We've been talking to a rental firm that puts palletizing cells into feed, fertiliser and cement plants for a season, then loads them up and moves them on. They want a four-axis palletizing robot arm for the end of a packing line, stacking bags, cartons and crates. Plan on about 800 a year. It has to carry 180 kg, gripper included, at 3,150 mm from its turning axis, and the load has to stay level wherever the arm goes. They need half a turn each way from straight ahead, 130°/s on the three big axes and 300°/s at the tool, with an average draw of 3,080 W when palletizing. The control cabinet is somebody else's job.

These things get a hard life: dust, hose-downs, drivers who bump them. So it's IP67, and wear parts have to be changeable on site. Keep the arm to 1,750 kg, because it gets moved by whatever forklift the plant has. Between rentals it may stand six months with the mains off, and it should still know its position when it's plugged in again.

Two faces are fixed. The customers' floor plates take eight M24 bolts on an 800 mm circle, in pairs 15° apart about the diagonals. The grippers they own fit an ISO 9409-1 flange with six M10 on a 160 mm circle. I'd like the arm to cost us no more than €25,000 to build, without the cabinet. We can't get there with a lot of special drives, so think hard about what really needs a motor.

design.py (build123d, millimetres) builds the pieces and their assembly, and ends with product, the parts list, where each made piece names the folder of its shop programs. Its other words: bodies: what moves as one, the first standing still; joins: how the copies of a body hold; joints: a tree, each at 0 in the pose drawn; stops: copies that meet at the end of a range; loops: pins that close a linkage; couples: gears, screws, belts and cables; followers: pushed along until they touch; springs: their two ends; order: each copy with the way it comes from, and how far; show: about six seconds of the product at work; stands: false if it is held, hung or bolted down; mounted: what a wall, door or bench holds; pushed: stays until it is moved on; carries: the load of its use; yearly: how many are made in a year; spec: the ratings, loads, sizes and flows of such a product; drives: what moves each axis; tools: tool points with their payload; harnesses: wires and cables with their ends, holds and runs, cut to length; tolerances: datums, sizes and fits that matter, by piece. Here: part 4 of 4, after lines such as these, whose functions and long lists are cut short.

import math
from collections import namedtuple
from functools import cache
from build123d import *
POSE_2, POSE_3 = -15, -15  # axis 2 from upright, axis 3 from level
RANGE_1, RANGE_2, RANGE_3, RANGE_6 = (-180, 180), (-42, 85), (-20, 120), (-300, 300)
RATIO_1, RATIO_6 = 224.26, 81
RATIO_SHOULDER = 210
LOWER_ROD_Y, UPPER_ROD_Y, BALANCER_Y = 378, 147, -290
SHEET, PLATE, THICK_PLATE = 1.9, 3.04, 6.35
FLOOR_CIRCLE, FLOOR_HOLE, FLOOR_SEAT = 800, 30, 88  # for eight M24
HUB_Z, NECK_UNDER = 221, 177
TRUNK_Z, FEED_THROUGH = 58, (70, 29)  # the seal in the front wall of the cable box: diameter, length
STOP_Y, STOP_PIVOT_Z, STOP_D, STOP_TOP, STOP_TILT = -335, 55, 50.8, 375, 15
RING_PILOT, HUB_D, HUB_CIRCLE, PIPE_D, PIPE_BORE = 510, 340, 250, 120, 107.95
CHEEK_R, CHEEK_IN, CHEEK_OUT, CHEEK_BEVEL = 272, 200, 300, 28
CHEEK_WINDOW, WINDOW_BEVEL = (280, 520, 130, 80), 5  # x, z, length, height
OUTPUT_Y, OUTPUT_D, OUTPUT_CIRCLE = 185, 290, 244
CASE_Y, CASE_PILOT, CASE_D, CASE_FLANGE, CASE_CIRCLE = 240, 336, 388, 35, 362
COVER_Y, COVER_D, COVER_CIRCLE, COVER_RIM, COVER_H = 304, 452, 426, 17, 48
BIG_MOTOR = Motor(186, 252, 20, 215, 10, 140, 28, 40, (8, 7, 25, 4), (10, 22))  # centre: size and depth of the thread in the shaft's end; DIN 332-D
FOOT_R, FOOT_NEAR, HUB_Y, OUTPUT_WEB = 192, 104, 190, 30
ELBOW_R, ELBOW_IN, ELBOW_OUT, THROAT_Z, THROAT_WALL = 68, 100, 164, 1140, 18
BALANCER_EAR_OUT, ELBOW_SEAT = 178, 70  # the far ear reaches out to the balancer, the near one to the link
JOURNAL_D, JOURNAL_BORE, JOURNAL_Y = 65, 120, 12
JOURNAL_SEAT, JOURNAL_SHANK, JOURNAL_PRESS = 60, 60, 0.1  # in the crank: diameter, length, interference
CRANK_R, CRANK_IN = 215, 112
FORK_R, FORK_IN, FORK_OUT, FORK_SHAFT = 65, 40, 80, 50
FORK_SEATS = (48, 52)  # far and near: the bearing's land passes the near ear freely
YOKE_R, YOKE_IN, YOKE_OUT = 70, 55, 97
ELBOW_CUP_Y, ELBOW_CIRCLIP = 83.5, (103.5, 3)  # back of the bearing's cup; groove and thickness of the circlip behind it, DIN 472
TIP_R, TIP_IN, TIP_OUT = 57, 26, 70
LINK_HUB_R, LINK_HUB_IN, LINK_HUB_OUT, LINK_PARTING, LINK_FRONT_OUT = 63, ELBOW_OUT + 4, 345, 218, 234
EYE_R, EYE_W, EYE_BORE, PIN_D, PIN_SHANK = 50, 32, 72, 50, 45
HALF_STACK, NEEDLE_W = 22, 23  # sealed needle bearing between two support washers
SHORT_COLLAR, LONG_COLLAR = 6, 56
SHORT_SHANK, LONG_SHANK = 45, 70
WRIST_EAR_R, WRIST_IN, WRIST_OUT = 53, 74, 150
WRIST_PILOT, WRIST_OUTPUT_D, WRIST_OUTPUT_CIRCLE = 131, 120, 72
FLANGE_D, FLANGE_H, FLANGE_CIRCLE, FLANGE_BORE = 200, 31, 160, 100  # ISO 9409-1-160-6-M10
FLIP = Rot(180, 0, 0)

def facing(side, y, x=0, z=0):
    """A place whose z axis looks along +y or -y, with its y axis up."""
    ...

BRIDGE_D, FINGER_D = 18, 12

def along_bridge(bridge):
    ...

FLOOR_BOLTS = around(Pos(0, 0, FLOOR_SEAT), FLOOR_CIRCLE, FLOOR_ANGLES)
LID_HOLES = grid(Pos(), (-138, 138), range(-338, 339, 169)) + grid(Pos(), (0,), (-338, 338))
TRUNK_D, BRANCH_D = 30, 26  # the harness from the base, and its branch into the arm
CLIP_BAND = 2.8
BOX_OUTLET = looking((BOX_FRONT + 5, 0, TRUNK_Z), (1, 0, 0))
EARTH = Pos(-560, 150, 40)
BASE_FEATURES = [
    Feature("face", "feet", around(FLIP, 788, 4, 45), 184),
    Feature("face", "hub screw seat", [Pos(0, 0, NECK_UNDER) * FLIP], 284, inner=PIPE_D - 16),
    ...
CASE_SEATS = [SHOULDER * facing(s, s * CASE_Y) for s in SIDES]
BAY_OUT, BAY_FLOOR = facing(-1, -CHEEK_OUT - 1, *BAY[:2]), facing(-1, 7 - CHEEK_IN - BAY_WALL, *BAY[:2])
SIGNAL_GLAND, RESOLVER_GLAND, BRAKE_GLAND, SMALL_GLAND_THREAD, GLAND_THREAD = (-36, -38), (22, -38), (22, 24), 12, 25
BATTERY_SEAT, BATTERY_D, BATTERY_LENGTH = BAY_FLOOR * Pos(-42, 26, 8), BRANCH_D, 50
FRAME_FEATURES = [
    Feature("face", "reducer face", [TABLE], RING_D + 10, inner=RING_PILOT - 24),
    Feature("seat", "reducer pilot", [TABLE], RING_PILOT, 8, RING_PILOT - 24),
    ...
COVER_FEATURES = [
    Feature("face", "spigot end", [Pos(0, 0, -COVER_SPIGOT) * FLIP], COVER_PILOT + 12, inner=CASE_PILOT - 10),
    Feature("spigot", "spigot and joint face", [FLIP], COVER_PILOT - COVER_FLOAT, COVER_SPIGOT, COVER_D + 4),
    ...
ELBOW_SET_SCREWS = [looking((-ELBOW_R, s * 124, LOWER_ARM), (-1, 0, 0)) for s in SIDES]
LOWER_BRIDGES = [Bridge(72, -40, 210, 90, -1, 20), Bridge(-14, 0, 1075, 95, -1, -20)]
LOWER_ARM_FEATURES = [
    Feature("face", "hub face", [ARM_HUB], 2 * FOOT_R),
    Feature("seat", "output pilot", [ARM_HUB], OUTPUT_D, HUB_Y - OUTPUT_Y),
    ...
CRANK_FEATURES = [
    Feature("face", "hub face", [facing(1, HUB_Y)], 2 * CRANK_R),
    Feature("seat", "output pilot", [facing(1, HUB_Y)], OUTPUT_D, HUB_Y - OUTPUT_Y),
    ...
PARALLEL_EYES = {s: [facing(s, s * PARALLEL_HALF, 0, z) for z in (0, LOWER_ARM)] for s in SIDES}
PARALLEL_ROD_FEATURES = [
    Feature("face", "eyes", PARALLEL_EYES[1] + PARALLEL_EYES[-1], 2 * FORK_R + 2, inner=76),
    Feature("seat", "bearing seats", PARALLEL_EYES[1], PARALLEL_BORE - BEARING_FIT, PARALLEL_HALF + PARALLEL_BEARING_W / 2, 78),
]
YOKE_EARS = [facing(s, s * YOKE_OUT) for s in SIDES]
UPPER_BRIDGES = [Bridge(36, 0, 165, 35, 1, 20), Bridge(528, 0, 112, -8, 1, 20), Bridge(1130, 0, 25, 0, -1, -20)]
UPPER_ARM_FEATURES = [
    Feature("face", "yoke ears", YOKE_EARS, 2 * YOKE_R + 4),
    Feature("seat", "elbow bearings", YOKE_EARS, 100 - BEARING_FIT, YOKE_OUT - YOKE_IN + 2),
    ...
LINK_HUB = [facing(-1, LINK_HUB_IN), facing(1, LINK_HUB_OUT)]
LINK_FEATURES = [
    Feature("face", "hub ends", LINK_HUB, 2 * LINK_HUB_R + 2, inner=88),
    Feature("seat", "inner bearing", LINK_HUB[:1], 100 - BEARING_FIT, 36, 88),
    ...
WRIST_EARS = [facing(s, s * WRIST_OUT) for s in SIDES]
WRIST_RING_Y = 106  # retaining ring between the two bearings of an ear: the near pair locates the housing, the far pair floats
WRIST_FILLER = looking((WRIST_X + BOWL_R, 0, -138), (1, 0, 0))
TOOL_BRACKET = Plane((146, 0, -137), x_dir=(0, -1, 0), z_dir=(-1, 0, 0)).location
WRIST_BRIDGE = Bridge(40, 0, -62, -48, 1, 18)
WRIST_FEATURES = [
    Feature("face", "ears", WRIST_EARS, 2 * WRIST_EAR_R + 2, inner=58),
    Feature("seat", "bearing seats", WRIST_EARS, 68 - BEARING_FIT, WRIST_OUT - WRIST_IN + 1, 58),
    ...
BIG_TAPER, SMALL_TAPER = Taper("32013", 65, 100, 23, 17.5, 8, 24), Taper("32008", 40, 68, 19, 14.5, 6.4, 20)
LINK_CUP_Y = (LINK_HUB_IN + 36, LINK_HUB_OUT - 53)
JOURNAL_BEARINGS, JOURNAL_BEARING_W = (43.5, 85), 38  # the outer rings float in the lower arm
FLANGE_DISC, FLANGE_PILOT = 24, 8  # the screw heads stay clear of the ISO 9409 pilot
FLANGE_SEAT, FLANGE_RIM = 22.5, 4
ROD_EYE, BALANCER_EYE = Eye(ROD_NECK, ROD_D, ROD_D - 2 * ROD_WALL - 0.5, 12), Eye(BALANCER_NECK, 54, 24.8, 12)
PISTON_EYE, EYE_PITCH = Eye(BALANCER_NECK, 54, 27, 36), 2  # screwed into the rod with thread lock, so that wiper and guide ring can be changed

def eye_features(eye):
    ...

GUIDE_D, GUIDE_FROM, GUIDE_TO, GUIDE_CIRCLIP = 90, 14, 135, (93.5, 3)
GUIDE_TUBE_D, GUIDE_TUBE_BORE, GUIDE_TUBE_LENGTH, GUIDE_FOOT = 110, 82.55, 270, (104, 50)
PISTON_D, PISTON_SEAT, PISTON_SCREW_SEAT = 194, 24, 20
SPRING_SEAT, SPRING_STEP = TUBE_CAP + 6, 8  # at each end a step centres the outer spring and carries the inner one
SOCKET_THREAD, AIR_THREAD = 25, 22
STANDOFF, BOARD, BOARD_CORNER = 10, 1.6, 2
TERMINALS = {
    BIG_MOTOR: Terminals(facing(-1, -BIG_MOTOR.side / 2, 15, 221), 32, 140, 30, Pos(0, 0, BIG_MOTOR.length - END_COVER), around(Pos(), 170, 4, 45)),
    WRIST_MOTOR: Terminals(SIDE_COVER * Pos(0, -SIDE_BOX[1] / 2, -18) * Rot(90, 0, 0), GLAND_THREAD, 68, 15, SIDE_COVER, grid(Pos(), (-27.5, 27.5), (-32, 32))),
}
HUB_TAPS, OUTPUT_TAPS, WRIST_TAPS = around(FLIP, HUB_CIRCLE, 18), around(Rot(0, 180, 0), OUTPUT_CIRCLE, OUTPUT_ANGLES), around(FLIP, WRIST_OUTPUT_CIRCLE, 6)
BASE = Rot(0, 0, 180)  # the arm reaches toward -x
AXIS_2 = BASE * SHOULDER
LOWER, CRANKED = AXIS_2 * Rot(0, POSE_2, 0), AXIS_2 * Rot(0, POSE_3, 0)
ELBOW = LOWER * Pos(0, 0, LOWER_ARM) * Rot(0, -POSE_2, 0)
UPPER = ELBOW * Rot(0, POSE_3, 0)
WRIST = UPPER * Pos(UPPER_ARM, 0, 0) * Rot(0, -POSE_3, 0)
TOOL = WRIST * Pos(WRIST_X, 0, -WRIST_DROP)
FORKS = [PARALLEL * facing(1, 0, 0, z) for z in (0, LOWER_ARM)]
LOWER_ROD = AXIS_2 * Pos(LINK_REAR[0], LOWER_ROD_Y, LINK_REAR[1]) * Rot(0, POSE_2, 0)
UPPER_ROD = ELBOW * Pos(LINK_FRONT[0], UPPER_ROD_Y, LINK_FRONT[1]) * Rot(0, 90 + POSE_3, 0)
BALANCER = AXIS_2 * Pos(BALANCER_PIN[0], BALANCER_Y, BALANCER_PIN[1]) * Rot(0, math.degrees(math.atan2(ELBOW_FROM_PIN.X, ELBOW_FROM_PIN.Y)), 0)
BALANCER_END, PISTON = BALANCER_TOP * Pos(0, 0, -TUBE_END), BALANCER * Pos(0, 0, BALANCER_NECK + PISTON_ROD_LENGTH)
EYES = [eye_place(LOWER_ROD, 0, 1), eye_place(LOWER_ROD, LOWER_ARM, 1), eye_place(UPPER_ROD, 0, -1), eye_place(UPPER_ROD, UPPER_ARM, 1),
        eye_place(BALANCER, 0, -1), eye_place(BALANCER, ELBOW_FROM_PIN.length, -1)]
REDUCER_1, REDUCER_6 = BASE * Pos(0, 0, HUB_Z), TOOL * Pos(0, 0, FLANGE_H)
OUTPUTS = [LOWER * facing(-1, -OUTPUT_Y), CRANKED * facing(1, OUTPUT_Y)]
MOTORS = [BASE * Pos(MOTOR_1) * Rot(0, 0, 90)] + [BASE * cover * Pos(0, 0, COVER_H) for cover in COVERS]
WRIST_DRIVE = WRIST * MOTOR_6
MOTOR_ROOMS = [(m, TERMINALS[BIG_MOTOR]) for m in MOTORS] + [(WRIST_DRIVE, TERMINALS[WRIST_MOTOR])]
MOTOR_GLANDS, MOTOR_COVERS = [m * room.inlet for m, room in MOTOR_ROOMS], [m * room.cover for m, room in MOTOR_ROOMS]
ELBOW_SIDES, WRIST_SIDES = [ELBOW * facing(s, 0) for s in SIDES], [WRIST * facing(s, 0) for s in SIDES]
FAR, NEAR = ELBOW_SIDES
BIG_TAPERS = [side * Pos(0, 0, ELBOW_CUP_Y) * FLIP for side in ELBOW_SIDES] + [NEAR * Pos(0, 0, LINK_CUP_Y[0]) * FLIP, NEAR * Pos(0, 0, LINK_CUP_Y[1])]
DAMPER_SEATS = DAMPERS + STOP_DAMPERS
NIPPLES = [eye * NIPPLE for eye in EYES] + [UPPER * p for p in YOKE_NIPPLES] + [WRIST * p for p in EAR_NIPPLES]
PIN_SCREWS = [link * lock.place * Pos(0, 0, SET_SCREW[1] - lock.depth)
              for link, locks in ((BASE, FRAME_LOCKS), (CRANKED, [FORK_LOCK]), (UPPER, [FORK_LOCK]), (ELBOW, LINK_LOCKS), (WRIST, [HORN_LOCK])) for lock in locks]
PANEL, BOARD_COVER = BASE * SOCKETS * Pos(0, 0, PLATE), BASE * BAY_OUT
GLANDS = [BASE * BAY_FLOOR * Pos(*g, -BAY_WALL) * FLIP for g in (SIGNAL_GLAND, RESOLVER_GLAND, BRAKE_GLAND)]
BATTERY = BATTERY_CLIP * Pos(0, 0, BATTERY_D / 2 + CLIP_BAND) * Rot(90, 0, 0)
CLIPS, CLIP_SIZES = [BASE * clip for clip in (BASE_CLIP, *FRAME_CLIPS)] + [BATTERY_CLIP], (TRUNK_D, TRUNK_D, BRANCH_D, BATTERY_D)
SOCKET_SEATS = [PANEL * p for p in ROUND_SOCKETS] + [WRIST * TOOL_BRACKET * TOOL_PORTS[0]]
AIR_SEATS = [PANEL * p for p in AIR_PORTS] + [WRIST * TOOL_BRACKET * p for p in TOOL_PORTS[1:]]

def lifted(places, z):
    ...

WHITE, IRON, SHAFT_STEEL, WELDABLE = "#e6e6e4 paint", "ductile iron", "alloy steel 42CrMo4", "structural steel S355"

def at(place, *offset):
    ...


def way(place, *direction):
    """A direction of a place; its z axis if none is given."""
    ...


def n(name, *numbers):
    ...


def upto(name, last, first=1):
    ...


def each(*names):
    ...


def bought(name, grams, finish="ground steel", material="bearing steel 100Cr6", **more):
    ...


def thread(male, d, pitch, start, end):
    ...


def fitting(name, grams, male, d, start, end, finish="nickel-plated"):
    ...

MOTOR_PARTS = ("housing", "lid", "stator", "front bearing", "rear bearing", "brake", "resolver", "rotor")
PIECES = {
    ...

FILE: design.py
    "Motor gland": fitting("EMC conduit gland M32x1.5 with multi-cable insert, IP68", 110, True, TERMINALS[BIG_MOTOR].thread, 0, -8, WHITE),
    "Small gland": fitting("EMC cable gland M12x1.5 for screened cable, IP68, with thread sealant", 14, True, SMALL_GLAND_THREAD, 0, -8),
    "Panel nut": fitting("hex lock nut M25x1.5", 7, False, SOCKET_THREAD, -PLATE, -PLATE - 3.5),
    "Air fitting nut": fitting("hex lock nut M22x1.5", 6, False, AIR_THREAD, -PLATE, -PLATE - 3.5),
    "Harness clip": bought(f"lined cable clip DIN 3016, {TRUNK_D} x 15", 23, "zinc steel", "steel DC01"),
    "Small clip": bought(f"lined cable clip DIN 3016, {BRANCH_D} x 15", 18, "zinc steel", "steel DC01"),
    "Backup battery": bought("spiral-wound lithium cell ER26500M, 3.6 V, 6.5 Ah, 1 A, with leads", 55, "blue plastic", "steel DC01"),
    "Standoff": bought("weld stud with female thread ISO 13918 IT, M3, 6 x 10", 2, "copper", "mild steel S235", threads=thread(False, 3, 0.5, -STANDOFF, -3)),
}

# ============================================================ Tolerances


def seats(features, position, *names, size="H7"):
    return [{"at": at(p, f.d / 2, 0, -f.depth / 2), "size": size, **({"position": position} if position else {})} for name in names for f in features if f.name == name for p in f.places]


def seats_held(face, across, first, *others):
    """Datum A is a face, across from its middle; B is the first seat. Each second set-up is probed from a seat of the first."""
    return {"general": "ISO 2768-mK", "datums": [at(face, across, 0, 0), first["at"]], "features": [{"at": first["at"], "size": first["size"]}, *others]}


def turned_held(*journals, bores=()):
    """Each fit is (diameter, z); its band lies about the size as drawn, which has the interference in it."""
    return {"general": "ISO 2768-mK", "features": [{"at": [d / 2, 0, z], "size": size, "ra": 0.8} for size, fits in (("js6", journals), ("H7", bores)) for d, z in fits]}


def eye_held(eye):
    return seats_held(Pos(0, 0, EYE_W / 2), -EYE_R + 8, *seats(eye_features(eye), None, "bearing seat"))


ELBOW_FITS = [(BIG_TAPER.bore, ELBOW_CUP_Y), (ELBOW_SEAT, ELBOW_OUT - 10)]
TOLERANCES = {
    "Base": seats_held(Pos(0, 0, HUB_Z), HUB_D / 2 - 10, *seats(BASE_FEATURES, None, "hub pilot", "guide sleeves")),
    "Frame": seats_held(CASE_SEATS[1], CASE_D / 2, *seats(FRAME_FEATURES, 0.15, "case pilots", "cover pilots", size="H8"),
                        *seats(FRAME_FEATURES, None, "reducer pilot", "motor pilot", "rod pin seat", "balancer pin seat"), *seats(FRAME_FEATURES, None, "pipe seal", size="H8")),
    "Reducer cover": seats_held(FLIP, COVER_CIRCLE / 2, *seats(COVER_FEATURES, 0.02, "case pilot", "motor pilot")),
    "Lower arm": seats_held(facing(-1, -OUTPUT_Y), OUTPUT_D / 2 - 5, *seats(LOWER_ARM_FEATURES, 0.045, "output pilot", "crank bearings"), *seats(LOWER_ARM_FEATURES, 0.2, "elbow shafts")),
    "Crank": seats_held(facing(1, OUTPUT_Y), OUTPUT_D / 2 - 5, *seats(CRANK_FEATURES, 0.03, "output pilot", "journal seat"), *seats(CRANK_FEATURES, 0.1, "rod shaft")),
    "Parallel rod": seats_held(PARALLEL_EYES[1][0], FORK_R - 12, *seats(PARALLEL_ROD_FEATURES, 0.2, "bearing seats")),
    "Upper arm": seats_held(YOKE_EARS[0], YOKE_R - 10, *seats(UPPER_ARM_FEATURES, 0.2, "elbow bearings", "wrist shafts", "rod shaft")),
    "Link": seats_held(LINK_HUB[0], LINK_HUB_R - 8, *seats(LINK_FEATURES, 0.06, "inner bearing", "outer bearing"), *seats(LINK_FEATURES, 0.2, "rear pin seat", "front pin seat")),
    "Wrist housing": seats_held(WRIST_EARS[0], WRIST_EAR_R - 10, *seats(WRIST_FEATURES, 0.06, "bearing seats"), *seats(WRIST_FEATURES, 0.2, "pin seat"),
                                *seats(WRIST_FEATURES, None, "reducer pilot", "motor pilot")),
    "Rod eye": eye_held(ROD_EYE),
    "Balancer eye": eye_held(BALANCER_EYE),
    "Piston rod eye": eye_held(PISTON_EYE),
    "Balancer shaft": turned_held(*ELBOW_FITS, (PIN_D, -BALANCER_Y)),
    "Link shaft": turned_held(*ELBOW_FITS, (BIG_TAPER.bore, LINK_CUP_Y[1])),
    "Wrist shaft": turned_held((42, TIP_OUT - 10), (SMALL_TAPER.bore, WRIST_RING_Y)),
    "Long pin": turned_held((PIN_SHANK, -HALF_STACK - LONG_COLLAR - 8), (PIN_SHANK, 8 - HALF_STACK - LONG_COLLAR - LONG_SHANK), (PIN_D, 0)),
    "Short pin": turned_held((PIN_SHANK, -HALF_STACK - SHORT_COLLAR - 8), (PIN_SHANK, 8 - HALF_STACK - SHORT_COLLAR - SHORT_SHANK), (PIN_D, 0)),
    "Parallel rod shaft": turned_held((FORK_SEATS[0], 8 - FORK_OUT), (FORK_SHAFT, 0), (FORK_SEATS[1], FORK_IN + 8), (FORK_SEATS[1], FORK_OUT - 8)),
    "Crank journal": turned_held((JOURNAL_D, JOURNAL_BEARINGS[0]), (JOURNAL_SEAT, CRANK_IN + 25)),
    "Tool flange": turned_held(bores=[(FLANGE_BORE, FLANGE_PILOT / 2), (WRIST_OUTPUT_D, FLANGE_H + FLANGE_RIM / 2)]),
    "Balancer end": turned_held(bores=[(GUIDE_FOOT[0], GUIDE_FOOT[1] / 2)]),
    "Guide tube": turned_held((GUIDE_FOOT[0], GUIDE_FOOT[1] / 2), bores=[(GUIDE_D, GUIDE_TO / 2)]),
}

# ============================================================ Bodies and joins


def on_pin(*eyes):
    """What a pin's nut clamps."""
    return [copy for k in eyes for copy in n("Needle bearing inner ring", k) + n("Support washer", k, k + 6) + n("Eye thrust washer", k, k + 6) + n("Eye lock nut", k)]


def in_fork(k):
    return n("Parallel rod shaft", k) + n("Rod bearing inner ring", k) + n("Thrust washer", 2 * k - 1, 2 * k) + n("Pin set screw", k + 2)


def in_eye(*eyes):
    return n("Needle bearing outer ring", *eyes) + n("Grease nipple", *eyes)


def motor_copies(prefix, k, parts=MOTOR_PARTS):
    return [f"{prefix} {part}-{k}" for part in parts]


BODIES = {
    "base": ["Base-1"],
    "stop pin": each("Stop pin", "Stop sleeve"),
    "centre gear": ["Axis 1 centre gear-1"],
    "frame": [*each("Frame", "Axis 1 reducer case", "Turntable O-ring", "Pipe seal", "Small gland", "Backup battery", "Board cover", "Bay gasket", "Button guard",
                    "Measurement board", "Brake release board", "Long pin"),
              *[c for name, count in {"Axis 1 main bearing": 2, "Turntable washer": 24, "Turntable screw": 24, "Shoulder reducer case": 2, "Shoulder main bearing": 4,
                                      "Shoulder joint seal": 2, "Case screw": 48, "Reducer cover": 2, "Cover O-ring": 2, "Cover screw": 32, "Oil plug": 8, "Motor O-ring": 3,
                                      "Motor screw": 12, "Motor gland": 3, "Motor cover": 3, "Motor cover screw": 12, "Gland": 2, "Board cover screw": 2, "Guard screw": 2,
                                      "Standoff": 8, "Board screw": 8, "Button cap": 4, "Pin set screw": 2}.items() for c in upto(name, count)],
              *[c for k in (1, 2, 3) for c in motor_copies("Motor", k, MOTOR_PARTS[:-1])],
              *n("Dowel", 2, 3, 4), "Harness clip-2", *upto("Small clip", 2), *n("Clip screw", 2, 3, 4), "Short pin-3", *on_pin(1, 5)],
    "rotor 1": ["Motor rotor-1", "Motor key-1", "Axis 1 pinion-1", "Pinion screw-1"],
    "rotor 2": ["Motor rotor-2", "Motor key-2", "Shoulder pinion-1", "Pinion screw-2"],
    "rotor 3": ["Motor rotor-3", "Motor key-3", "Shoulder pinion-2", "Pinion screw-3"],
    "lower arm": [*each("Lower arm", "Shoulder reducer output", "Output O-ring", "Foot cap", "Balancer shaft", "Link shaft"), *upto("Output screw", 21), *upto("Crank bearing outer ring", 2),
                  *upto("Damper", 2), *upto("Stop damper", 2), *upto("Damper plate", 4), *upto("Damper screw", 8), *upto("Shaft set screw", 2), *upto("Elbow bearing inner ring", 4), "Elbow spacer-1",
                  *upto("Elbow sealing ring", 2), *upto("Elbow lock nut", 3), *on_pin(6)],
    "crank": [*each("Crank", "Crank journal", "Spacer sleeve"), "Shoulder reducer output-2", "Output O-ring-2", *upto("Output screw", 42, 22), *upto("Crank bearing inner ring", 2),
              *n("Stop damper", 3, 4), *n("Damper plate", 5, 6), *upto("Damper screw", 12, 9), *in_fork(1)],
    "parallel rod": ["Parallel rod-1", *upto("Rod bearing outer ring", 2)],
    "upper arm": ["Upper arm-1", *in_fork(2), *upto("Elbow bearing outer ring", 2), *upto("Elbow circlip", 2), *each("Elbow seal", "Balancer shaft seal"),
                  *upto("Elbow inner seal", 2), *n("Grease nipple", 7, 8), *upto("Wrist shaft", 2), *upto("Wrist bearing inner ring", 4), *upto("Wrist lock nut", 2)],
    "link": [*each("Link", "Link seal", "Link cap", "Short pin"), "Long pin-2", *n("Pin set screw", 5, 6), *n("Elbow bearing outer ring", 3, 4), *on_pin(2, 3)],
    "lower rod": ["Lower rod tube-1", *n("Rod eye", 1, 2), *in_eye(1, 2)],
    "upper rod": ["Upper rod tube-1", *n("Rod eye", 3, 4), *in_eye(3, 4)],
    "piston rod": [*each("Piston rod", "Piston", "Piston screw", "Piston rod eye"), *in_eye(5)],
    "balancer": [*each("Balancer tube", "Balancer end", "Balancer head", "Balancer eye", "Guide tube", "Guide ring", "Guide circlip", "Rod wiper", "Outer spring", "Inner spring"),
                 *upto("Breather plug", 2), *in_eye(6)],
    "wrist": [*each("Wrist housing", "Wrist reducer case", "Wrist reducer O-ring", "Wrist motor O-ring", "Tool bracket"), *motor_copies("Wrist motor", 1, MOTOR_PARTS[:-1]),
              *[c for name, count in {"Wrist bearing outer ring": 4, "Wrist circlip": 2, "Wrist seal": 2, "Wrist cap": 2, "Wrist main bearing": 2, "Wrist reducer screw": 8,
                                      "Wrist motor screw": 4, "Wrist oil plug": 1, "Bracket screw": 2}.items() for c in upto(name, count)],
              "Gland-3", "Wrist motor cover-1", *upto("Motor cover screw", 16, 13), "Dowel-5", "Pin set screw-7", *n("Grease nipple", 9, 10),
              "Round socket-3", "Panel nut-3", *n("Air fitting", 3, 4), *n("Air fitting nut", 3, 4), "Short pin-2", *on_pin(4)],
    "rotor 6": ["Wrist motor rotor-1", "Wrist motor key-1", "Wrist pinion-1", "Wrist pinion screw-1"],
    "flange": ["Tool flange-1", "Wrist reducer output-1", "Flange O-ring-1", *upto("Flange screw O-ring", 6), *upto("Flange screw", 6), "Dowel-6", "Wrist oil plug-2"],
}
PRESSED = {
    "Base-1": [*each("Stop pin pivot", "Dowel", "Cable guide", "Trunk seal"), *upto("Guide sleeve", 2)],
    "Stop pin-1": ["Stop sleeve-1"], "Cable pipe-1": ["Cable guide-2"], "Balancer end-1": ["Guide tube-1"], "Guide tube-1": ["Rod wiper-1"], "Tool flange-1": ["Dowel-6"],
    "Frame-1": ["Long pin-1", "Short pin-3", "Pipe seal-1", *upto("Shoulder joint seal", 2), *n("Dowel", 2, 3, 4)],
    "Lower arm-1": each("Foot cap", "Balancer shaft", "Link shaft"),
    "Balancer shaft-1": n("Elbow bearing inner ring", 1), "Link shaft-1": n("Elbow bearing inner ring", 2, 3, 4),
    "Crank-1": ["Crank journal-1", "Parallel rod shaft-1"],
    "Wrist shaft-1": n("Wrist bearing inner ring", 1, 2), "Wrist shaft-2": n("Wrist bearing inner ring", 3, 4),
    "Crank journal-1": upto("Crank bearing inner ring", 2),
    **{f"Parallel rod shaft-{k}": n("Rod bearing inner ring", k) for k in (1, 2)},
    "Parallel rod-1": upto("Rod bearing outer ring", 2),
    "Upper arm-1": ["Parallel rod shaft-2", *upto("Wrist shaft", 2), *upto("Elbow bearing outer ring", 2), *upto("Elbow inner seal", 2), *each("Elbow seal", "Balancer shaft seal")],
    "Link-1": ["Long pin-2", "Short pin-1", "Link seal-1", "Link cap-1", *n("Elbow bearing outer ring", 3, 4)],
    "Wrist housing-1": ["Short pin-2", "Dowel-5", *n("Wrist bearing outer ring", 3, 4), *upto("Wrist seal", 2), *upto("Wrist cap", 2)],
    **{eye: n("Needle bearing outer ring", k) for k, eye in enumerate(upto("Rod eye", 4) + each("Piston rod eye", "Balancer eye"), 1)},
}
WELDED = {"Lower rod tube-1": n("Rod eye", 1, 2), "Upper rod tube-1": n("Rod eye", 3, 4),  # MAG, all round and through the wall
          "Balancer head-1": ["Balancer eye-1"], "Balancer tube-1": each("Balancer end", "Balancer head"),
          "Board cover-1": upto("Standoff", 8)}  # stud welds
DAMPER_COPIES = upto("Damper", 2) + upto("Stop damper", 4)
JOINS = [*[[copy, seat, how] for how, table in (("press", PRESSED), ("weld", WELDED)) for seat, held in table.items() for copy in held],
         *[[copy, f"Damper plate-{k}", "overmould"] for k, copy in enumerate(DAMPER_COPIES, 1)],
         ["Bay gasket-1", "Board cover-1", "glue"], ["Lid gasket-1", "Base lid-1", "glue"], ["Connector gasket-1", "Connector plate-1", "glue"],
         ["Backup battery-1", "Small clip-2", "clamp"]]  # the clip's rubber lining is drawn squeezed

# ============================================================ Order of assembly


def put(names, place=None, travel=80):
    """A step: the copies come in along a place's z axis."""
    names = [names] if isinstance(names, str) else names
    return {"put": names} if place is None else {"put": names, "from": way(place), "travel": travel}


def group(name, *steps):
    return {"group": name, "steps": list(steps)}


def rings(piece, k):
    return [f"{piece} outer ring-{k}", f"{piece} inner ring-{k}"]


GLAND_COPIES = [*upto("Motor gland", 3), "Gland-3"]


def fit_motor(prefix, k, pinion, place):
    """The brake holds the rotor while the pinion's screw is tightened: M10 to 40 N m, M5 to 6."""
    name, (room, screw) = f"{prefix.lower()} {k}", (k - 1, "Pinion screw") if prefix == "Motor" else (-1, "Wrist pinion screw")
    return [group(name, put(motor_copies(prefix, k)), put(f"{prefix} key-{k}", place * Rot(0, 90, 0), 120),
                  put(pinion, place * FLIP), put(f"{screw}-{k}", place * FLIP), put(f"{prefix} O-ring-{k}", place * FLIP, 120), put(GLAND_COPIES[room], MOTOR_GLANDS[room], 25)),
            put(f"@{name}", place, 420), put(upto(f"{prefix} screw", 4 * k, 4 * k - 3), place, 300)]

def through_the_foot(k):
    """The output screws come in by the mouth in the lower arm's foot."""
    middle = Vector(at(LOWER, 0, -55, -40))
    for number, seat in enumerate(lifted([OUTPUTS[k - 1] * tap for tap in OUTPUT_TAPS], OUTPUT_WEB), 21 * k - 20):
        x, y, z = middle - seat.position
        yield {"put": n("Output screw", number), "path": [[0, y, 0], [x, 0, z], [420 * v for v in way(LOWER, 1, 0, 0)]]}


def fit_damper(k, seat):
    return [group(f"damper {k}", put(f"Damper plate-{k}"), put(DAMPER_COPIES[k - 1], seat)), put(f"@damper {k}", seat, 70), put(n("Damper screw", 2 * k - 1, 2 * k), seat, 80)]


def fit_shoulder_reducer(k, side):
    """The second case is screwed down last, where the crank's bearings have centred it."""
    case_screws, output_screws = [put(upto("Case screw", 24 * k, 24 * k - 23), side, 110)], list(through_the_foot(k))
    return [put(f"Shoulder joint seal-{k}", side, 140),
            group(f"reducer {k + 1}", put([f"Shoulder reducer output-{k}", f"Shoulder reducer case-{k}", *n("Shoulder main bearing", 2 * k - 1, 2 * k)]),
                  put(f"Output O-ring-{k}", side * FLIP)),
            put(f"@reducer {k + 1}", side, 160), *(case_screws + output_screws if k == 1 else output_screws + case_screws)]


def fit_cover(k, side):
    return [put(f"Cover O-ring-{k}", side), put(f"Reducer cover-{k}", side), put(upto("Cover screw", 16 * k, 16 * k - 15), side), put(upto("Oil plug", 3 * k, 3 * k - 2), side),
            *fit_motor("Motor", k + 1, f"Shoulder pinion-{k}", MOTORS[k])]


def fit_wrist_shaft(k, side):
    return [put(f"Wrist seal-{k}", side, 100), put(f"Wrist shaft-{k}", side, 140), put(rings("Wrist bearing", 2 * k - 1), side), put(f"Wrist circlip-{k}", side),
            put(rings("Wrist bearing", 2 * k), side), put(f"Wrist lock nut-{k}", side), put(f"Wrist cap-{k}", side)]


def from_between_the_ears(copy, side):
    return {"put": [copy], "path": [[-32 * v for v in way(side)], [260 * v for v in way(UPPER, 1, 0, -0.15)]]}


def fit_nipples(*numbers):
    return [put(f"Grease nipple-{k}", NIPPLES[k - 1], 20) for k in numbers]


def fill_eyes(*eyes):
    return [put(rings("Needle bearing", k), EYES[k - 1]) for k in eyes] + fit_nipples(*eyes)


def levelling_rod(name, k, place):
    return group(name.lower(), put(f"{name} tube-1"), put(f"Rod eye-{k}", place * FLIP), put(f"Rod eye-{k + 1}", place), *fill_eyes(k, k + 1))


def under_eyes(side, *eyes):
    return [put(n(piece, *eyes), side) for piece in ("Support washer", "Eye thrust washer")]


def close_eyes(side, *eyes):
    return [put(n(piece, *[k + 6 for k in eyes]), side, 30) for piece in ("Eye thrust washer", "Support washer")] + [put(n("Eye lock nut", *eyes), side, 30)]


def lock_pins(*screws):
    return [put(f"Pin set screw-{k}", PIN_SCREWS[k - 1], 60) for k in screws]


ABOVE, BELOW, BOTH = Pos(), FLIP, list(enumerate(ELBOW_SIDES, 1))
# The cable clips and the trunk seal are opened again for the harness. A draw bar in the eye's thread holds the balancer's rod out while its head is
# welded; two service screws in place of the breather plugs then hold the piston until both eyes are on their pins
ORDER = [
    put("Base-1"), put([*upto("Guide sleeve", 2), "Cable guide-1"], BELOW, 200), put("Dowel-1", ABOVE),
    put("Stop pin-1", ABOVE, 140), put("Stop pin pivot-1", FAR, 120), put("Stop sleeve-1", ABOVE, 260),
    put(each("Harness clip", "Earth washer"), ABOVE, 200), put(each("Clip screw", "Earth screw"), ABOVE, 200),
    {"put": ["Trunk seal-1"], "path": [[60 * v for v in way(BASE * BOX_OUTLET)], [0, 0, -120]]},
    group("connectors", put("Connector plate-1"), put("Power socket-1", PANEL), put(upto("Socket screw", 4), PANEL), put(upto("Round socket", 2) + upto("Air fitting", 2), PANEL),
          put(upto("Socket washer", 4), PANEL * FLIP), put(upto("Panel nut", 2) + upto("Air fitting nut", 2) + upto("Socket nut", 4), PANEL * FLIP),
          put("Connector gasket-1", PANEL * FLIP)),
    put("@connectors", PANEL, 140), put(upto("Connector plate screw", 6), PANEL, 120),
    group("turntable", put("Frame-1"), put(["Long pin-1", "Dowel-4"], NEAR, 100), put(["Short pin-3", "Dowel-3"], FAR), *lock_pins(1, 2),
          put("Pipe seal-1", ABOVE), put(["Turntable O-ring-1", "Dowel-2"], BELOW),
          put([*each("Axis 1 reducer hub", "Axis 1 reducer case", "Axis 1 centre gear"), *upto("Axis 1 main bearing", 2)], BELOW),
          put(upto("Turntable washer", 24), BELOW, 140), put(upto("Turntable screw", 24), BELOW, 200), put("Oil plug-8", BELOW), put("Pipe O-ring-1", BELOW),
          put("Cable pipe-1", BELOW, 240), put("Cable guide-2", ABOVE)),
    put("@turntable", ABOVE, 200), put(upto("Hub washer", 3), BELOW, 180), put(upto("Hub screw", 18), BELOW, 250),
    put(["Harness clip-2", "Small clip-1"], ABOVE), put([*n("Clip screw", 2, 3), "Oil plug-7"], ABOVE),
    put(["Small gland-1", *upto("Gland", 2)], NEAR),
    group("battery", put("Small clip-2"), put("Backup battery-1", ABOVE)), put("@battery", FAR, 120), put("Clip screw-4", FAR, 120),
    *fit_motor("Motor", 1, "Axis 1 pinion-1", MOTORS[0]),
    group("crank", put("Crank-1"), put("Crank journal-1", FAR), put(rings("Crank bearing", 2), FAR), put("Spacer sleeve-1", FAR), put(rings("Crank bearing", 1), FAR)),
    group("lower arm", put("Lower arm-1"), put("Foot cap-1", NEAR, 140), put("@crank", NEAR, 260),
          *[step for k, seat in enumerate(DAMPER_SEATS, 1) for step in fit_damper(k, seat)]),
    put("@lower arm", ABOVE, 650),
    *[step for k, side in BOTH for step in fit_shoulder_reducer(k, side)],
    *[step for k, side in BOTH for step in fit_cover(k, side)],
    group("upper arm", put("Upper arm-1"), *[put(c, side) for k, side in BOTH for c in (f"Elbow inner seal-{k}", rings("Elbow bearing", k), f"Elbow circlip-{k}")],
          put("Balancer shaft seal-1", FAR), put("Elbow seal-1", NEAR), put("Elbow spacer-1", NEAR), *fit_nipples(7, 8)),
    put("@upper arm", LOWER, 220), put("Balancer shaft-1", FAR, 160), put("Link shaft-1", NEAR, 130),
    *[from_between_the_ears(f"{piece}-{k}", side) for k, side in BOTH[::-1] for piece in ("Elbow sealing ring", "Elbow lock nut")],
    put(upto("Shaft set screw", 2), LOWER * ELBOW_SET_SCREWS[0]),
    group("parallel rod", put("Parallel rod-1"), put(rings("Rod bearing", 1), NEAR), put(rings("Rod bearing", 2), NEAR), put(n("Thrust washer", 1, 3), FAR), put(n("Thrust washer", 2, 4), NEAR)),
    put("@parallel rod", LOWER * Rot(0, -90, 0), 200), put(upto("Parallel rod shaft", 2), NEAR, 170), *lock_pins(3, 4),
    group("tool bracket", put("Tool bracket-1"), put(["Round socket-3", *n("Air fitting", 3, 4)], FAR), put(["Panel nut-3", *n("Air fitting nut", 3, 4)], NEAR)),
    group("wrist", put("Wrist housing-1"), put("Short pin-2", NEAR), *lock_pins(7), *fit_nipples(9, 10), put(["Wrist reducer O-ring-1", "Dowel-5"], BELOW),
          put([*each("Wrist reducer output", "Wrist reducer case"), *upto("Wrist main bearing", 2)], BELOW), put(upto("Wrist reducer screw", 8), BELOW),
          put(["Flange O-ring-1", *upto("Flange screw O-ring", 6)], BELOW), put("Tool flange-1", BELOW),
          put("Dowel-6", BELOW), put([*upto("Flange screw", 6), "Wrist oil plug-2"], BELOW), put("Wrist oil plug-1", WRIST * WRIST_FILLER),
          put("@tool bracket", WRIST * TOOL_BRACKET), put(upto("Bracket screw", 2), WRIST * TOOL_BRACKET)),
    put("@wrist", UPPER * Rot(0, 90, 0), 220),
    *[step for k, side in BOTH for step in fit_wrist_shaft(k, side)],
    *fit_motor("Wrist motor", 1, "Wrist pinion-1", WRIST_DRIVE),
    levelling_rod("Upper rod", 3, UPPER_ROD), levelling_rod("Lower rod", 1, LOWER_ROD),
    group("link", put("Link-1"), put("Long pin-2", NEAR, 100), put("Short pin-1", FAR), *lock_pins(5, 6), put(rings("Elbow bearing", 3), FAR), put("Link seal-1", FAR),
          put(rings("Elbow bearing", 4), NEAR), *under_eyes(FAR, 3), put("@upper rod", FAR), *close_eyes(FAR, 3)),
    *under_eyes(NEAR, 4), put("@link", NEAR, 240), put("Elbow lock nut-3", NEAR), put("Link cap-1", NEAR),
    *under_eyes(NEAR, 1, 2), put("@lower rod", NEAR), *close_eyes(NEAR, 1, 2, 4),
    group("piston rod", put("Piston rod-1"), put("Piston-1", BALANCER), put("Piston screw-1", BALANCER)),
    group("balancer head", put("Balancer head-1"), put("Balancer eye-1", BALANCER)),
    group("balancer", put("Balancer end-1"), put("Guide tube-1", BALANCER), put("Balancer tube-1", BALANCER, 300),
          *[put(c, BALANCER, 900) for c in (*each("Outer spring", "Inner spring"), "@piston rod")], put("@balancer head", BALANCER),
          *[put(c, BALANCER * FLIP, 400) for c in each("Guide ring", "Guide circlip", "Rod wiper", "Piston rod eye")], *fill_eyes(5, 6)),
    *under_eyes(FAR, 5, 6), put("@balancer", FAR, 160), *close_eyes(FAR, 5, 6), put(upto("Breather plug", 2), BALANCER),
    *[put(c, cover) for k, cover in enumerate(MOTOR_COVERS, 1) for c in (f"Motor cover-{k}" if k < 4 else "Wrist motor cover-1", upto("Motor cover screw", 4 * k, 4 * k - 3))],
    group("boards", put("Board cover-1"), put(upto("Standoff", 8), NEAR), put("Bay gasket-1", NEAR), put(upto("Button cap", 4), FAR),
          put(each("Measurement board", "Brake release board"), NEAR), put(upto("Board screw", 8), NEAR)),
    put("@boards", FAR), put("Button guard-1", FAR), put(upto("Board cover screw", 2) + upto("Guard screw", 2), FAR),
    put("Bottom plate-1", BELOW), put(upto("Bottom screw", 6), BELOW),
    group("lid", put("Base lid-1"), put("Lid gasket-1", BELOW)), put("@lid", ABOVE), put(upto("Lid screw", len(LID_HOLES)), ABOVE),
    *[{"put": n("Floor bolt", k), "path": [[0, 0, 130], [0, math.copysign(500, (BASE * bolt).position.Y), 0]]} for k, bolt in enumerate(FLOOR_BOLTS, 1)],
]

# ============================================================ Wiring
# The controller, with the servo drives, the contactors and the stop button, stands in a cabinet of its own, and feeds and fuses the sockets on the base.
# Power socket: three phases of up to 400 V and earth for each motor, on single cores (axes 1 to 3: 23 A rated, 57 A peak; axis 6: 5 A, 13 A).
# The windings give 1.05 and 1.2 N m/A, so 310 V at top speed. The rated torque lasts up to 2200 rpm; top speed is for the seconds of a swing.
# Its leading earth contact goes to a bare seat in the base. The motors' four thermistors lie in one loop, which trips the drives.
# Power socket, 24 V, 3.4 A: RELEASE lifts all four brakes through the brake release board; +24V feeds its buttons. A brake without current holds.
# Signal socket, 24 V, 0.1 A: the measurement board, which makes 5 V, excites and reads the four resolvers, and answers over RS-485.
# Backup cell, 3.6 V: keeps the turn counters while the controller is off.
# Tool socket, 24 V, 2 A, and two air lines: run through from the base to the wrist.

AXIS_NUMBERS, BRAKE_AMPS = (1, 2, 3, 6), (1, 1, 1, 0.4)
MOTOR_CORES = [("6 mm2 PTFE 600 V", 23)] * 3 + [("1.5 mm2 flex 600 V", 5)]  # with the motors' rated amps
BRAKE_CORE, TOOL_CORE, PHASE_COLOURS = "0.75 mm2 PTFE 600 V", "0.75 mm2 flex 600 V", ("brown", "black", "grey", "green-yellow")
CORE_COLOURS = ("white", "brown", "green", "yellow", "grey", "pink", "blue", "red")
TOOL_NETS = ("TOOL_24V", "TOOL_0V", "OUT1", "OUT2", "OUT3", "IN1", "IN2", "IN3")
RESOLVER_PINS = [f"{net}_{pole}" for pole in "PN" for axis in AXIS_NUMBERS for net in ("EXC", f"SIN{axis}", f"COS{axis}")]
BRAKE_PINS = ["+24V", "RELEASE", *[f"BRAKE{axis}" for axis in AXIS_NUMBERS], *[f"PTC{k}" for k in range(5)], *["GND"] * 6, *[f"PTC{k}" for k in range(5)]]


def behind(copy, by, seat, depth):
    """The inner end of a socket or fitting."""
    return {"on": copy, "drawn": copy, "by": by, "at": at(seat, 0, 0, -depth), "out": way(seat * FLIP), "fitted_in_place": True}


def clipped(copy, k):
    return {"by": copy, "at": at(CLIPS[k], 0, 0, CLIP_SIZES[k] / 2 + CLIP_BAND), "along": way(CLIPS[k], 0, -1, 0)}


def tied(copy, link, bridge):
    finger = link * along_bridge(bridge)
    return {"tie": copy, "at": at(finger, bridge.tie, 0, bridge.side * (BRANCH_D + BRIDGE_D) / 2), "along": way(finger, 1, 0, 0)}


def load(net, amps):
    return 0 if net.startswith(("PE", "PTC")) else amps


def cable(kind, d, start, end, cores, amps):
    return {"kind": kind, "d": d, "from": start, "to": end, "cores": [[net, str(a), str(b), colour, load(net, amps)] for (net, a, b), colour in zip(cores, CORE_COLOURS)]}


def singles(size, amps, start, end, cores, colours=CORE_COLOURS):
    return [[net, f"{start}.{a}", f"{end}.{b}", f"{size} {colour}", load(net, amps)] for (net, a, b), colour in zip(cores, colours)]


def motor_ends(k, axis):
    """The three sockets under a motor's cover."""
    inlet, room = MOTOR_GLANDS[k], MOTOR_ROOMS[k][1]
    lid, power = (f"Motor lid-{axis}", "Powerpole 4") if k < 3 else ("Wrist motor lid-1", "Mega-Fit 2x2")
    return {f"{name} {axis}": {"on": lid, "by": plug, "at": at(inlet, step * room.pitch, 0, -room.depth), "out": way(inlet), "row": way(inlet, 1, 0, 0), "fitted_in_place": True,
                               **({"mm2": 6} if plug == "Powerpole 4" else {})}
            for name, plug, step in (("brake", "Mini-Fit 2x2", -1), ("motor", power, 0), ("resolver", "Micro-Fit 2x3", 1))}


def motor_wires(k, axis):
    phases = [(net, 4 * k + pin, pin) for pin, net in enumerate((f"U{axis}", f"V{axis}", f"W{axis}", "PE"), 1)]
    return singles(*MOTOR_CORES[k], "power", f"motor {axis}", phases, PHASE_COLOURS)


def axis_cables(k, axis):
    """Brake with thermistor, and resolver of one motor. The glands earth the screens."""
    brake = [(BRAKE_PINS[first + k - 1], first + k, pin) for pin, first in enumerate((3, 14, 18, 8), 1)]
    windings = [(RESOLVER_PINS[first + 3 * k - 1], first + 3 * k, pin) for pin, first in enumerate((1, 13, 2, 14, 3, 15), 1)]
    return [cable("4x0.25 torsion robot cable", 4.8, "brakes", f"brake {axis}", brake, BRAKE_AMPS[k]),
            cable("6x0.14 screened twisted-pair torsion robot cable", 5, "resolvers", f"resolver {axis}", windings, 0.02)]


def service_loop(gland, turn, r):
    """Three quarters of a turn in the board room, from a gland to the plug in line with it. The cover can be drawn 100 off, and then unplugged."""
    start = BASE * BAY_FLOOR * Pos(gland) * Rot(0, 0, turn)
    return [at(start, r * u, r * v, z) for u, v, z in ((0, 1, 26), (-1, 2, 36), (-2, 1, 42), (-1, 0, 40))]


def to_motor(side):
    """From the cheek's window to the gland under a shoulder motor."""
    x, z = CHEEK_WINDOW[:2]
    return [at(BASE, x + 25, side * CHEEK_IN, z), at(BASE, x + 20, side * (COVER_Y + 40), z), at(BASE, x + 20, side * 510, z + 55)]


HARNESSES = [{
    "name": "Manipulator",
    "after": "Breather plug-1",
    "ends": {
        "power": behind("Power socket-1", "heavy-duty 24", PANEL, 14) | {"amps": 40, "mm2": 6},
        "signal": behind("Round socket-1", "M23 12", SOCKET_SEATS[0], 14) | {"keyed": "insert turned 20 degrees"},
        "tool in": behind("Round socket-2", "M23 12", SOCKET_SEATS[1], 14),
        "tool out": behind("Round socket-3", "M23 12", SOCKET_SEATS[2], 14),
        **{f"air {k}": behind(f"Air fitting-{k}", "fitting", seat, 16) for k, seat in enumerate(AIR_SEATS, 1)},
        "earth": {"on": "Earth screw-1", "by": "ring M6", "at": at(BASE * EARTH), "out": way(BASE, 0, -1, 0), "row": [0, 0, 1]},
        **{name: end for k, axis in enumerate(AXIS_NUMBERS) for name, end in motor_ends(k, axis).items()},
        "link": {"board": "Measurement board-1", "ref": "J1", "fitted_in_place": True},
        "resolvers": {"board": "Measurement board-1", "ref": "J2", "fitted_in_place": True},
        "brakes": {"board": "Brake release board-1", "ref": "J1", "fitted_in_place": True},
    },
    "holds": {
        "base clip": clipped("Harness clip-1", 0), "frame clip": clipped("Harness clip-2", 1), "arm clip": clipped("Small clip-1", 2),
        "trunk seal": {"by": "Trunk seal-1", "at": at(BASE * BOX_OUTLET, 0, 0, -FEED_THROUGH[1] / 2), "along": way(BASE * BOX_OUTLET)},
        "fork": {"at": at(BASE, 190, -45, 545), "along": way(BASE, 0, -1, 0)},
        **{name: {"by": copy, "at": at(place, 0, 0, 8), "along": way(place * FLIP), "after": "@boards"}
           for name, copy, place in zip(("signal gland", "resolver gland", "brake gland"), ("Small gland-1", "Gland-1", "Gland-2"), GLANDS)},
        **{f"gland {axis}": {"by": copy, "at": at(place, 0, 0, 8), "along": way(place * FLIP)} for axis, copy, place in zip(AXIS_NUMBERS, GLAND_COPIES, MOTOR_GLANDS)},
        "foot": tied("Lower arm-1", LOWER, LOWER_BRIDGES[0]), "throat": tied("Lower arm-1", LOWER, LOWER_BRIDGES[1]),
        "yoke": tied("Upper arm-1", UPPER, UPPER_BRIDGES[0]), "beam": tied("Upper arm-1", UPPER, UPPER_BRIDGES[1]), "tip": tied("Upper arm-1", UPPER, UPPER_BRIDGES[2]),
        "wrist": tied("Wrist housing-1", WRIST, WRIST_BRIDGE),
    },
    "runs": [
        *[[end, length, "base clip"] for end, length in {"power": 195, "signal": 225, "air 1": 255, "air 2": 255}.items()],
        {"via": ["tool in", 225, "base clip"], "cover": "ties"}, ["power", 190, "earth"],
        ["base clip", 102, "trunk seal"],
        # The trunk rises in one bend and twists along axis 1. Its leads lie loose in the braid; none is over 5 across, so each bears 400 degrees a metre or more.
        {"via": ["trunk seal", 1070, at(BASE, -140, 0, TRUNK_Z), at(BASE, -35, 0, 100), at(BASE, 0, 0, 200), at(BASE, 0, 0, 430), "frame clip"], "cover": "braid"},
        {"via": ["frame clip", 736, *to_motor(1), "gland 3"], "cover": "white conduit 14"},
        ["frame clip", 140, "fork"],
        {"via": ["fork", 676, *to_motor(-1), "gland 2"], "cover": "white conduit 14"},
        {"via": ["fork", 306, "gland 1"], "cover": "white conduit 14"},
        ["fork", 205, "signal gland", 250, *service_loop(SIGNAL_GLAND, -90, 29), "link"],
        *[{"via": ["fork", length, gland], "cover": "sleeve"} for gland, length in {"resolver gland": 175, "brake gland": 160}.items()],
        {"via": ["resolver gland", 260, *service_loop(RESOLVER_GLAND, 0, 30), "resolvers"], "cover": "ties"},
        ["brake gland", 200, *service_loop(BRAKE_GLAND, 180, 19), "brakes"],
        {"via": ["frame clip", 200, "arm clip", 700, at(LOWER, 20, -55, -190), at(LOWER, 30, -55, 0), "foot", 842, "throat",
                 490, at(ELBOW), "yoke", 545, "beam", 595, "tip", 335, at(WRIST), "wrist"], "cover": "braid"},
        {"via": ["wrist", 110, "tool out"], "cover": "sleeve"}, ["wrist", 142, "air 3"], ["wrist", 154, "air 4"],
        {"via": ["wrist", 290, at(WRIST, 190, -55, -92), "gland 6"], "cover": "spiral"},
        *[[f"gland {axis}", length, f"{end} {axis}"] for axis in AXIS_NUMBERS[:3] for end, length in {"motor": 132, "brake": 150, "resolver": 150}.items()],
        *[["gland 6", length, f"{end} 6"] for end, length in {"motor": 62, "brake": 70, "resolver": 71}.items()],
    ],
    "wires": [
        ["PE", "power.PE", "earth.1", "6 mm2 green-yellow"],
        *[wire for k, axis in enumerate(AXIS_NUMBERS) for wire in motor_wires(k, axis)],
        *singles(BRAKE_CORE, sum(BRAKE_AMPS), "power", "brakes", [(BRAKE_PINS[pin - 1], k, pin) for k, pin in enumerate((1, 2, 12, 7, 22), 17)]),
        *singles(TOOL_CORE, 2, "tool in", "tool out", [(net, k, k) for k, net in enumerate(TOOL_NETS, 1)]),
    ],
    "cables": [
        *[c for k, axis in enumerate(AXIS_NUMBERS) for c in axis_cables(k, axis)],
        cable("4x0.14 screened twisted-pair torsion robot cable", 4.5, "signal", "link", [(net, k, k) for k, net in enumerate(("+24V", "GND", "RS485_A", "RS485_B"), 1)], 0.1),
        *[{"kind": "PU hose 12x8", "d": 12, "from": f"air {k}", "to": f"air {k + 2}"} for k in (1, 2)],
    ],
}, {
    "name": "Backup cell",
    "after": "Breather plug-1",
    "ends": {"cell": {"on": "Backup battery-1", "by": "lead", "at": at(BATTERY, 0, 0, BATTERY_LENGTH / 2), "out": way(BATTERY)},
             "backup": {"board": "Measurement board-1", "ref": "J3"}},
    "runs": [{"via": ["cell", 190, *[at(BASE * BAY_FLOOR, *p) for p in ((-56, -40, 20), (-30, -50, 30), (-12, -24, 42))], "backup"], "cover": "twisted"}],
    "wires": [["CELL", "cell.1", "backup.1", "AWG24 red", 0.2], ["GND", "cell.2", "backup.2", "AWG24 black", 0.2]],
}]

# ============================================================ Joints and drives


def hinge(name, on, moves, place, travel=None, pose=0, **more):
    limits = {"range": [end - pose for end in travel]} if travel else {}
    return {"name": name, "type": "hinge", "on": on, "moves": moves, "at": at(place), "axis": way(place), **limits, **more}


def loop(a, b, place):
    return {"between": [a, b], "at": at(place), "axis": way(place)}


def geared(follows, drive, ratio, *between):
    return {"follows": follows, "drive": drive, "ratio": ratio, "between": list(between), "unit": True}


def drive(joint, prefix, k, rated, peak, speed):
    return {"joint": joint, "by": motor_copies(prefix, k, ("stator", "rotor")), "rated": rated, "peak": peak, "speed": speed, "brake": True}


def move(seconds, axis_1, axis_2, axis_3, axis_6):
    return {"move": {"axis 1": axis_1, "axis 2": axis_2 - POSE_2, "axis 3": axis_3 - POSE_3, "axis 6": axis_6}, "seconds": seconds}


PAYLOAD = 180
CENTRE_RATIO = 9.3  # centre gear to pinion
product = {
    "name": "Four-axis palletizing robot arm, 180 kg, 3.15 m",
    "yearly": 800,
    "pieces": PIECES,
    "tolerances": TOLERANCES,
    "bodies": BODIES,
    "joins": JOINS,
    "joints": [
        hinge("axis 1", "base", "frame", REDUCER_1, RANGE_1),
        # The controller keeps axes 2 and 3 within 70 degrees of each other; each range is given for one setting of the other axis
        hinge("axis 2", "frame", "lower arm", AXIS_2 * facing(1, -OUTPUT_Y), RANGE_2, POSE_2, after={"axis 3": 20 - POSE_3}),
        hinge("axis 3", "frame", "crank", AXIS_2 * facing(1, OUTPUT_Y), RANGE_3, POSE_3, after={"axis 2": 50 - POSE_2}),
        # The pivots of the linkage swing only as far as axes 2 and 3 take them, and have no range of their own
        hinge("elbow", "lower arm", "upper arm", NEAR),
        hinge("wrist pivot", "upper arm", "wrist", WRIST_SIDES[1]),
        hinge("axis 6", "wrist", "flange", REDUCER_6, RANGE_6),
        hinge("crank pin", "crank", "parallel rod", FORKS[0]),
        hinge("link pivot", "lower arm", "link", BIG_TAPERS[3]),
        hinge("lower rod pin", "frame", "lower rod", EYES[0]),
        hinge("upper rod pin", "link", "upper rod", EYES[2]),
        hinge("balancer pin", "frame", "piston rod", EYES[4]),
        {"name": "balancer stroke", "type": "slide", "on": "piston rod", "moves": "balancer", "at": at(BALANCER_END), "axis": way(BALANCER), "range": [-21, 264]},
        # The stop pin stands loose; the lug on the turntable tilts it, so that axis 1 reaches a half turn either way
        hinge("stop pin", "base", "stop pin", BASE * facing(1, STOP_Y, 0, STOP_PIVOT_Z), (-STOP_TILT, STOP_TILT), holds_by="load"),
        hinge("centre gear", "frame", "centre gear", REDUCER_1),
        *[hinge(f"rotor {k}", "frame", f"rotor {k}", motor) for k, motor in enumerate(MOTORS, 1)],
        hinge("rotor 6", "wrist", "rotor 6", WRIST_DRIVE),
    ],
    "loops": [loop("parallel rod", "upper arm", FORKS[1]), loop("lower rod", "link", EYES[1]), loop("upper rod", "wrist", EYES[3]), loop("balancer", "lower arm", EYES[5])],
    "followers": [{"joint": "stop pin", "between": each("Stop sleeve", "Axis 1 reducer case"), "pushed": True}],
    "stops": [{"joint": "stop pin", "at": tilt, "between": each("Stop pin", "Base")} for tilt in (-STOP_TILT, STOP_TILT)],
    "couples": [geared("rotor 1", "axis 1", -RATIO_1, "Axis 1 pinion-1", "Axis 1 reducer case-1"),
                geared("centre gear", "rotor 1", -1 / CENTRE_RATIO, "Axis 1 centre gear-1", "Axis 1 pinion-1"),
                geared("rotor 2", "axis 2", -RATIO_SHOULDER, "Shoulder pinion-1", "Shoulder reducer output-1"),
                geared("rotor 3", "axis 3", RATIO_SHOULDER, "Shoulder pinion-2", "Shoulder reducer output-2"),
                geared("rotor 6", "axis 6", RATIO_6, "Wrist pinion-1", "Wrist reducer output-1")],
    "springs": [{"copy": copy, "from": ["balancer", at(BALANCER_END, 0, 0, SPRING_SEAT + step)], "to": ["piston rod", at(PISTON, 0, 0, PISTON_SEAT - step)]}
                for copy, step in (("Outer spring-1", 0), ("Inner spring-1", SPRING_STEP))],
    # Worst holding torque at full payload: axis 2, 8090 N m, which the balancer brings down to 4100; axis 3, 3320 N m
    "drives": [drive("axis 1", "Motor", 1, 3900, 9800, 130), drive("axis 2", "Motor", 2, 4400, 11000, 130), drive("axis 3", "Motor", 3, 4400, 11000, 130),
               drive("axis 6", "Wrist motor", 1, 410, 1030, 300)],
    "tools": [{"on": "Tool flange-1", "at": at(TOOL), "payload_kg": PAYLOAD}],
    "carries": [{"on": ["Tool flange-1"], "newtons": round(PAYLOAD * 9.81)}],
    "harnesses": HARNESSES,
    "order": ORDER,
    "show": [move(1.2, -50, 20, 15, 0), move(0.7, -50, 34, 42, 0), move(0.7, -50, 10, 5, 0), move(1.6, 135, 35, 10, 180), move(0.9, 135, 62, 42, 270),
             move(0.8, 135, 25, 5, 270), move(1.4, 0, POSE_2, POSE_3, 0)],
    "stands": False,
    "mounted": ["Base-1", *upto("Floor bolt", 8)],
    # The reducers, motors, bearings, board room and cable box are each sealed; the way through axis 1 is open, and drains
    "spec": {"grams": 1750000, "watts": 3080, "ip": 67, "mates": [["Tool flange-1", f"PCD {FLANGE_CIRCLE}"], ["Base-1", f"PCD {FLOOR_CIRCLE}"]]},
}
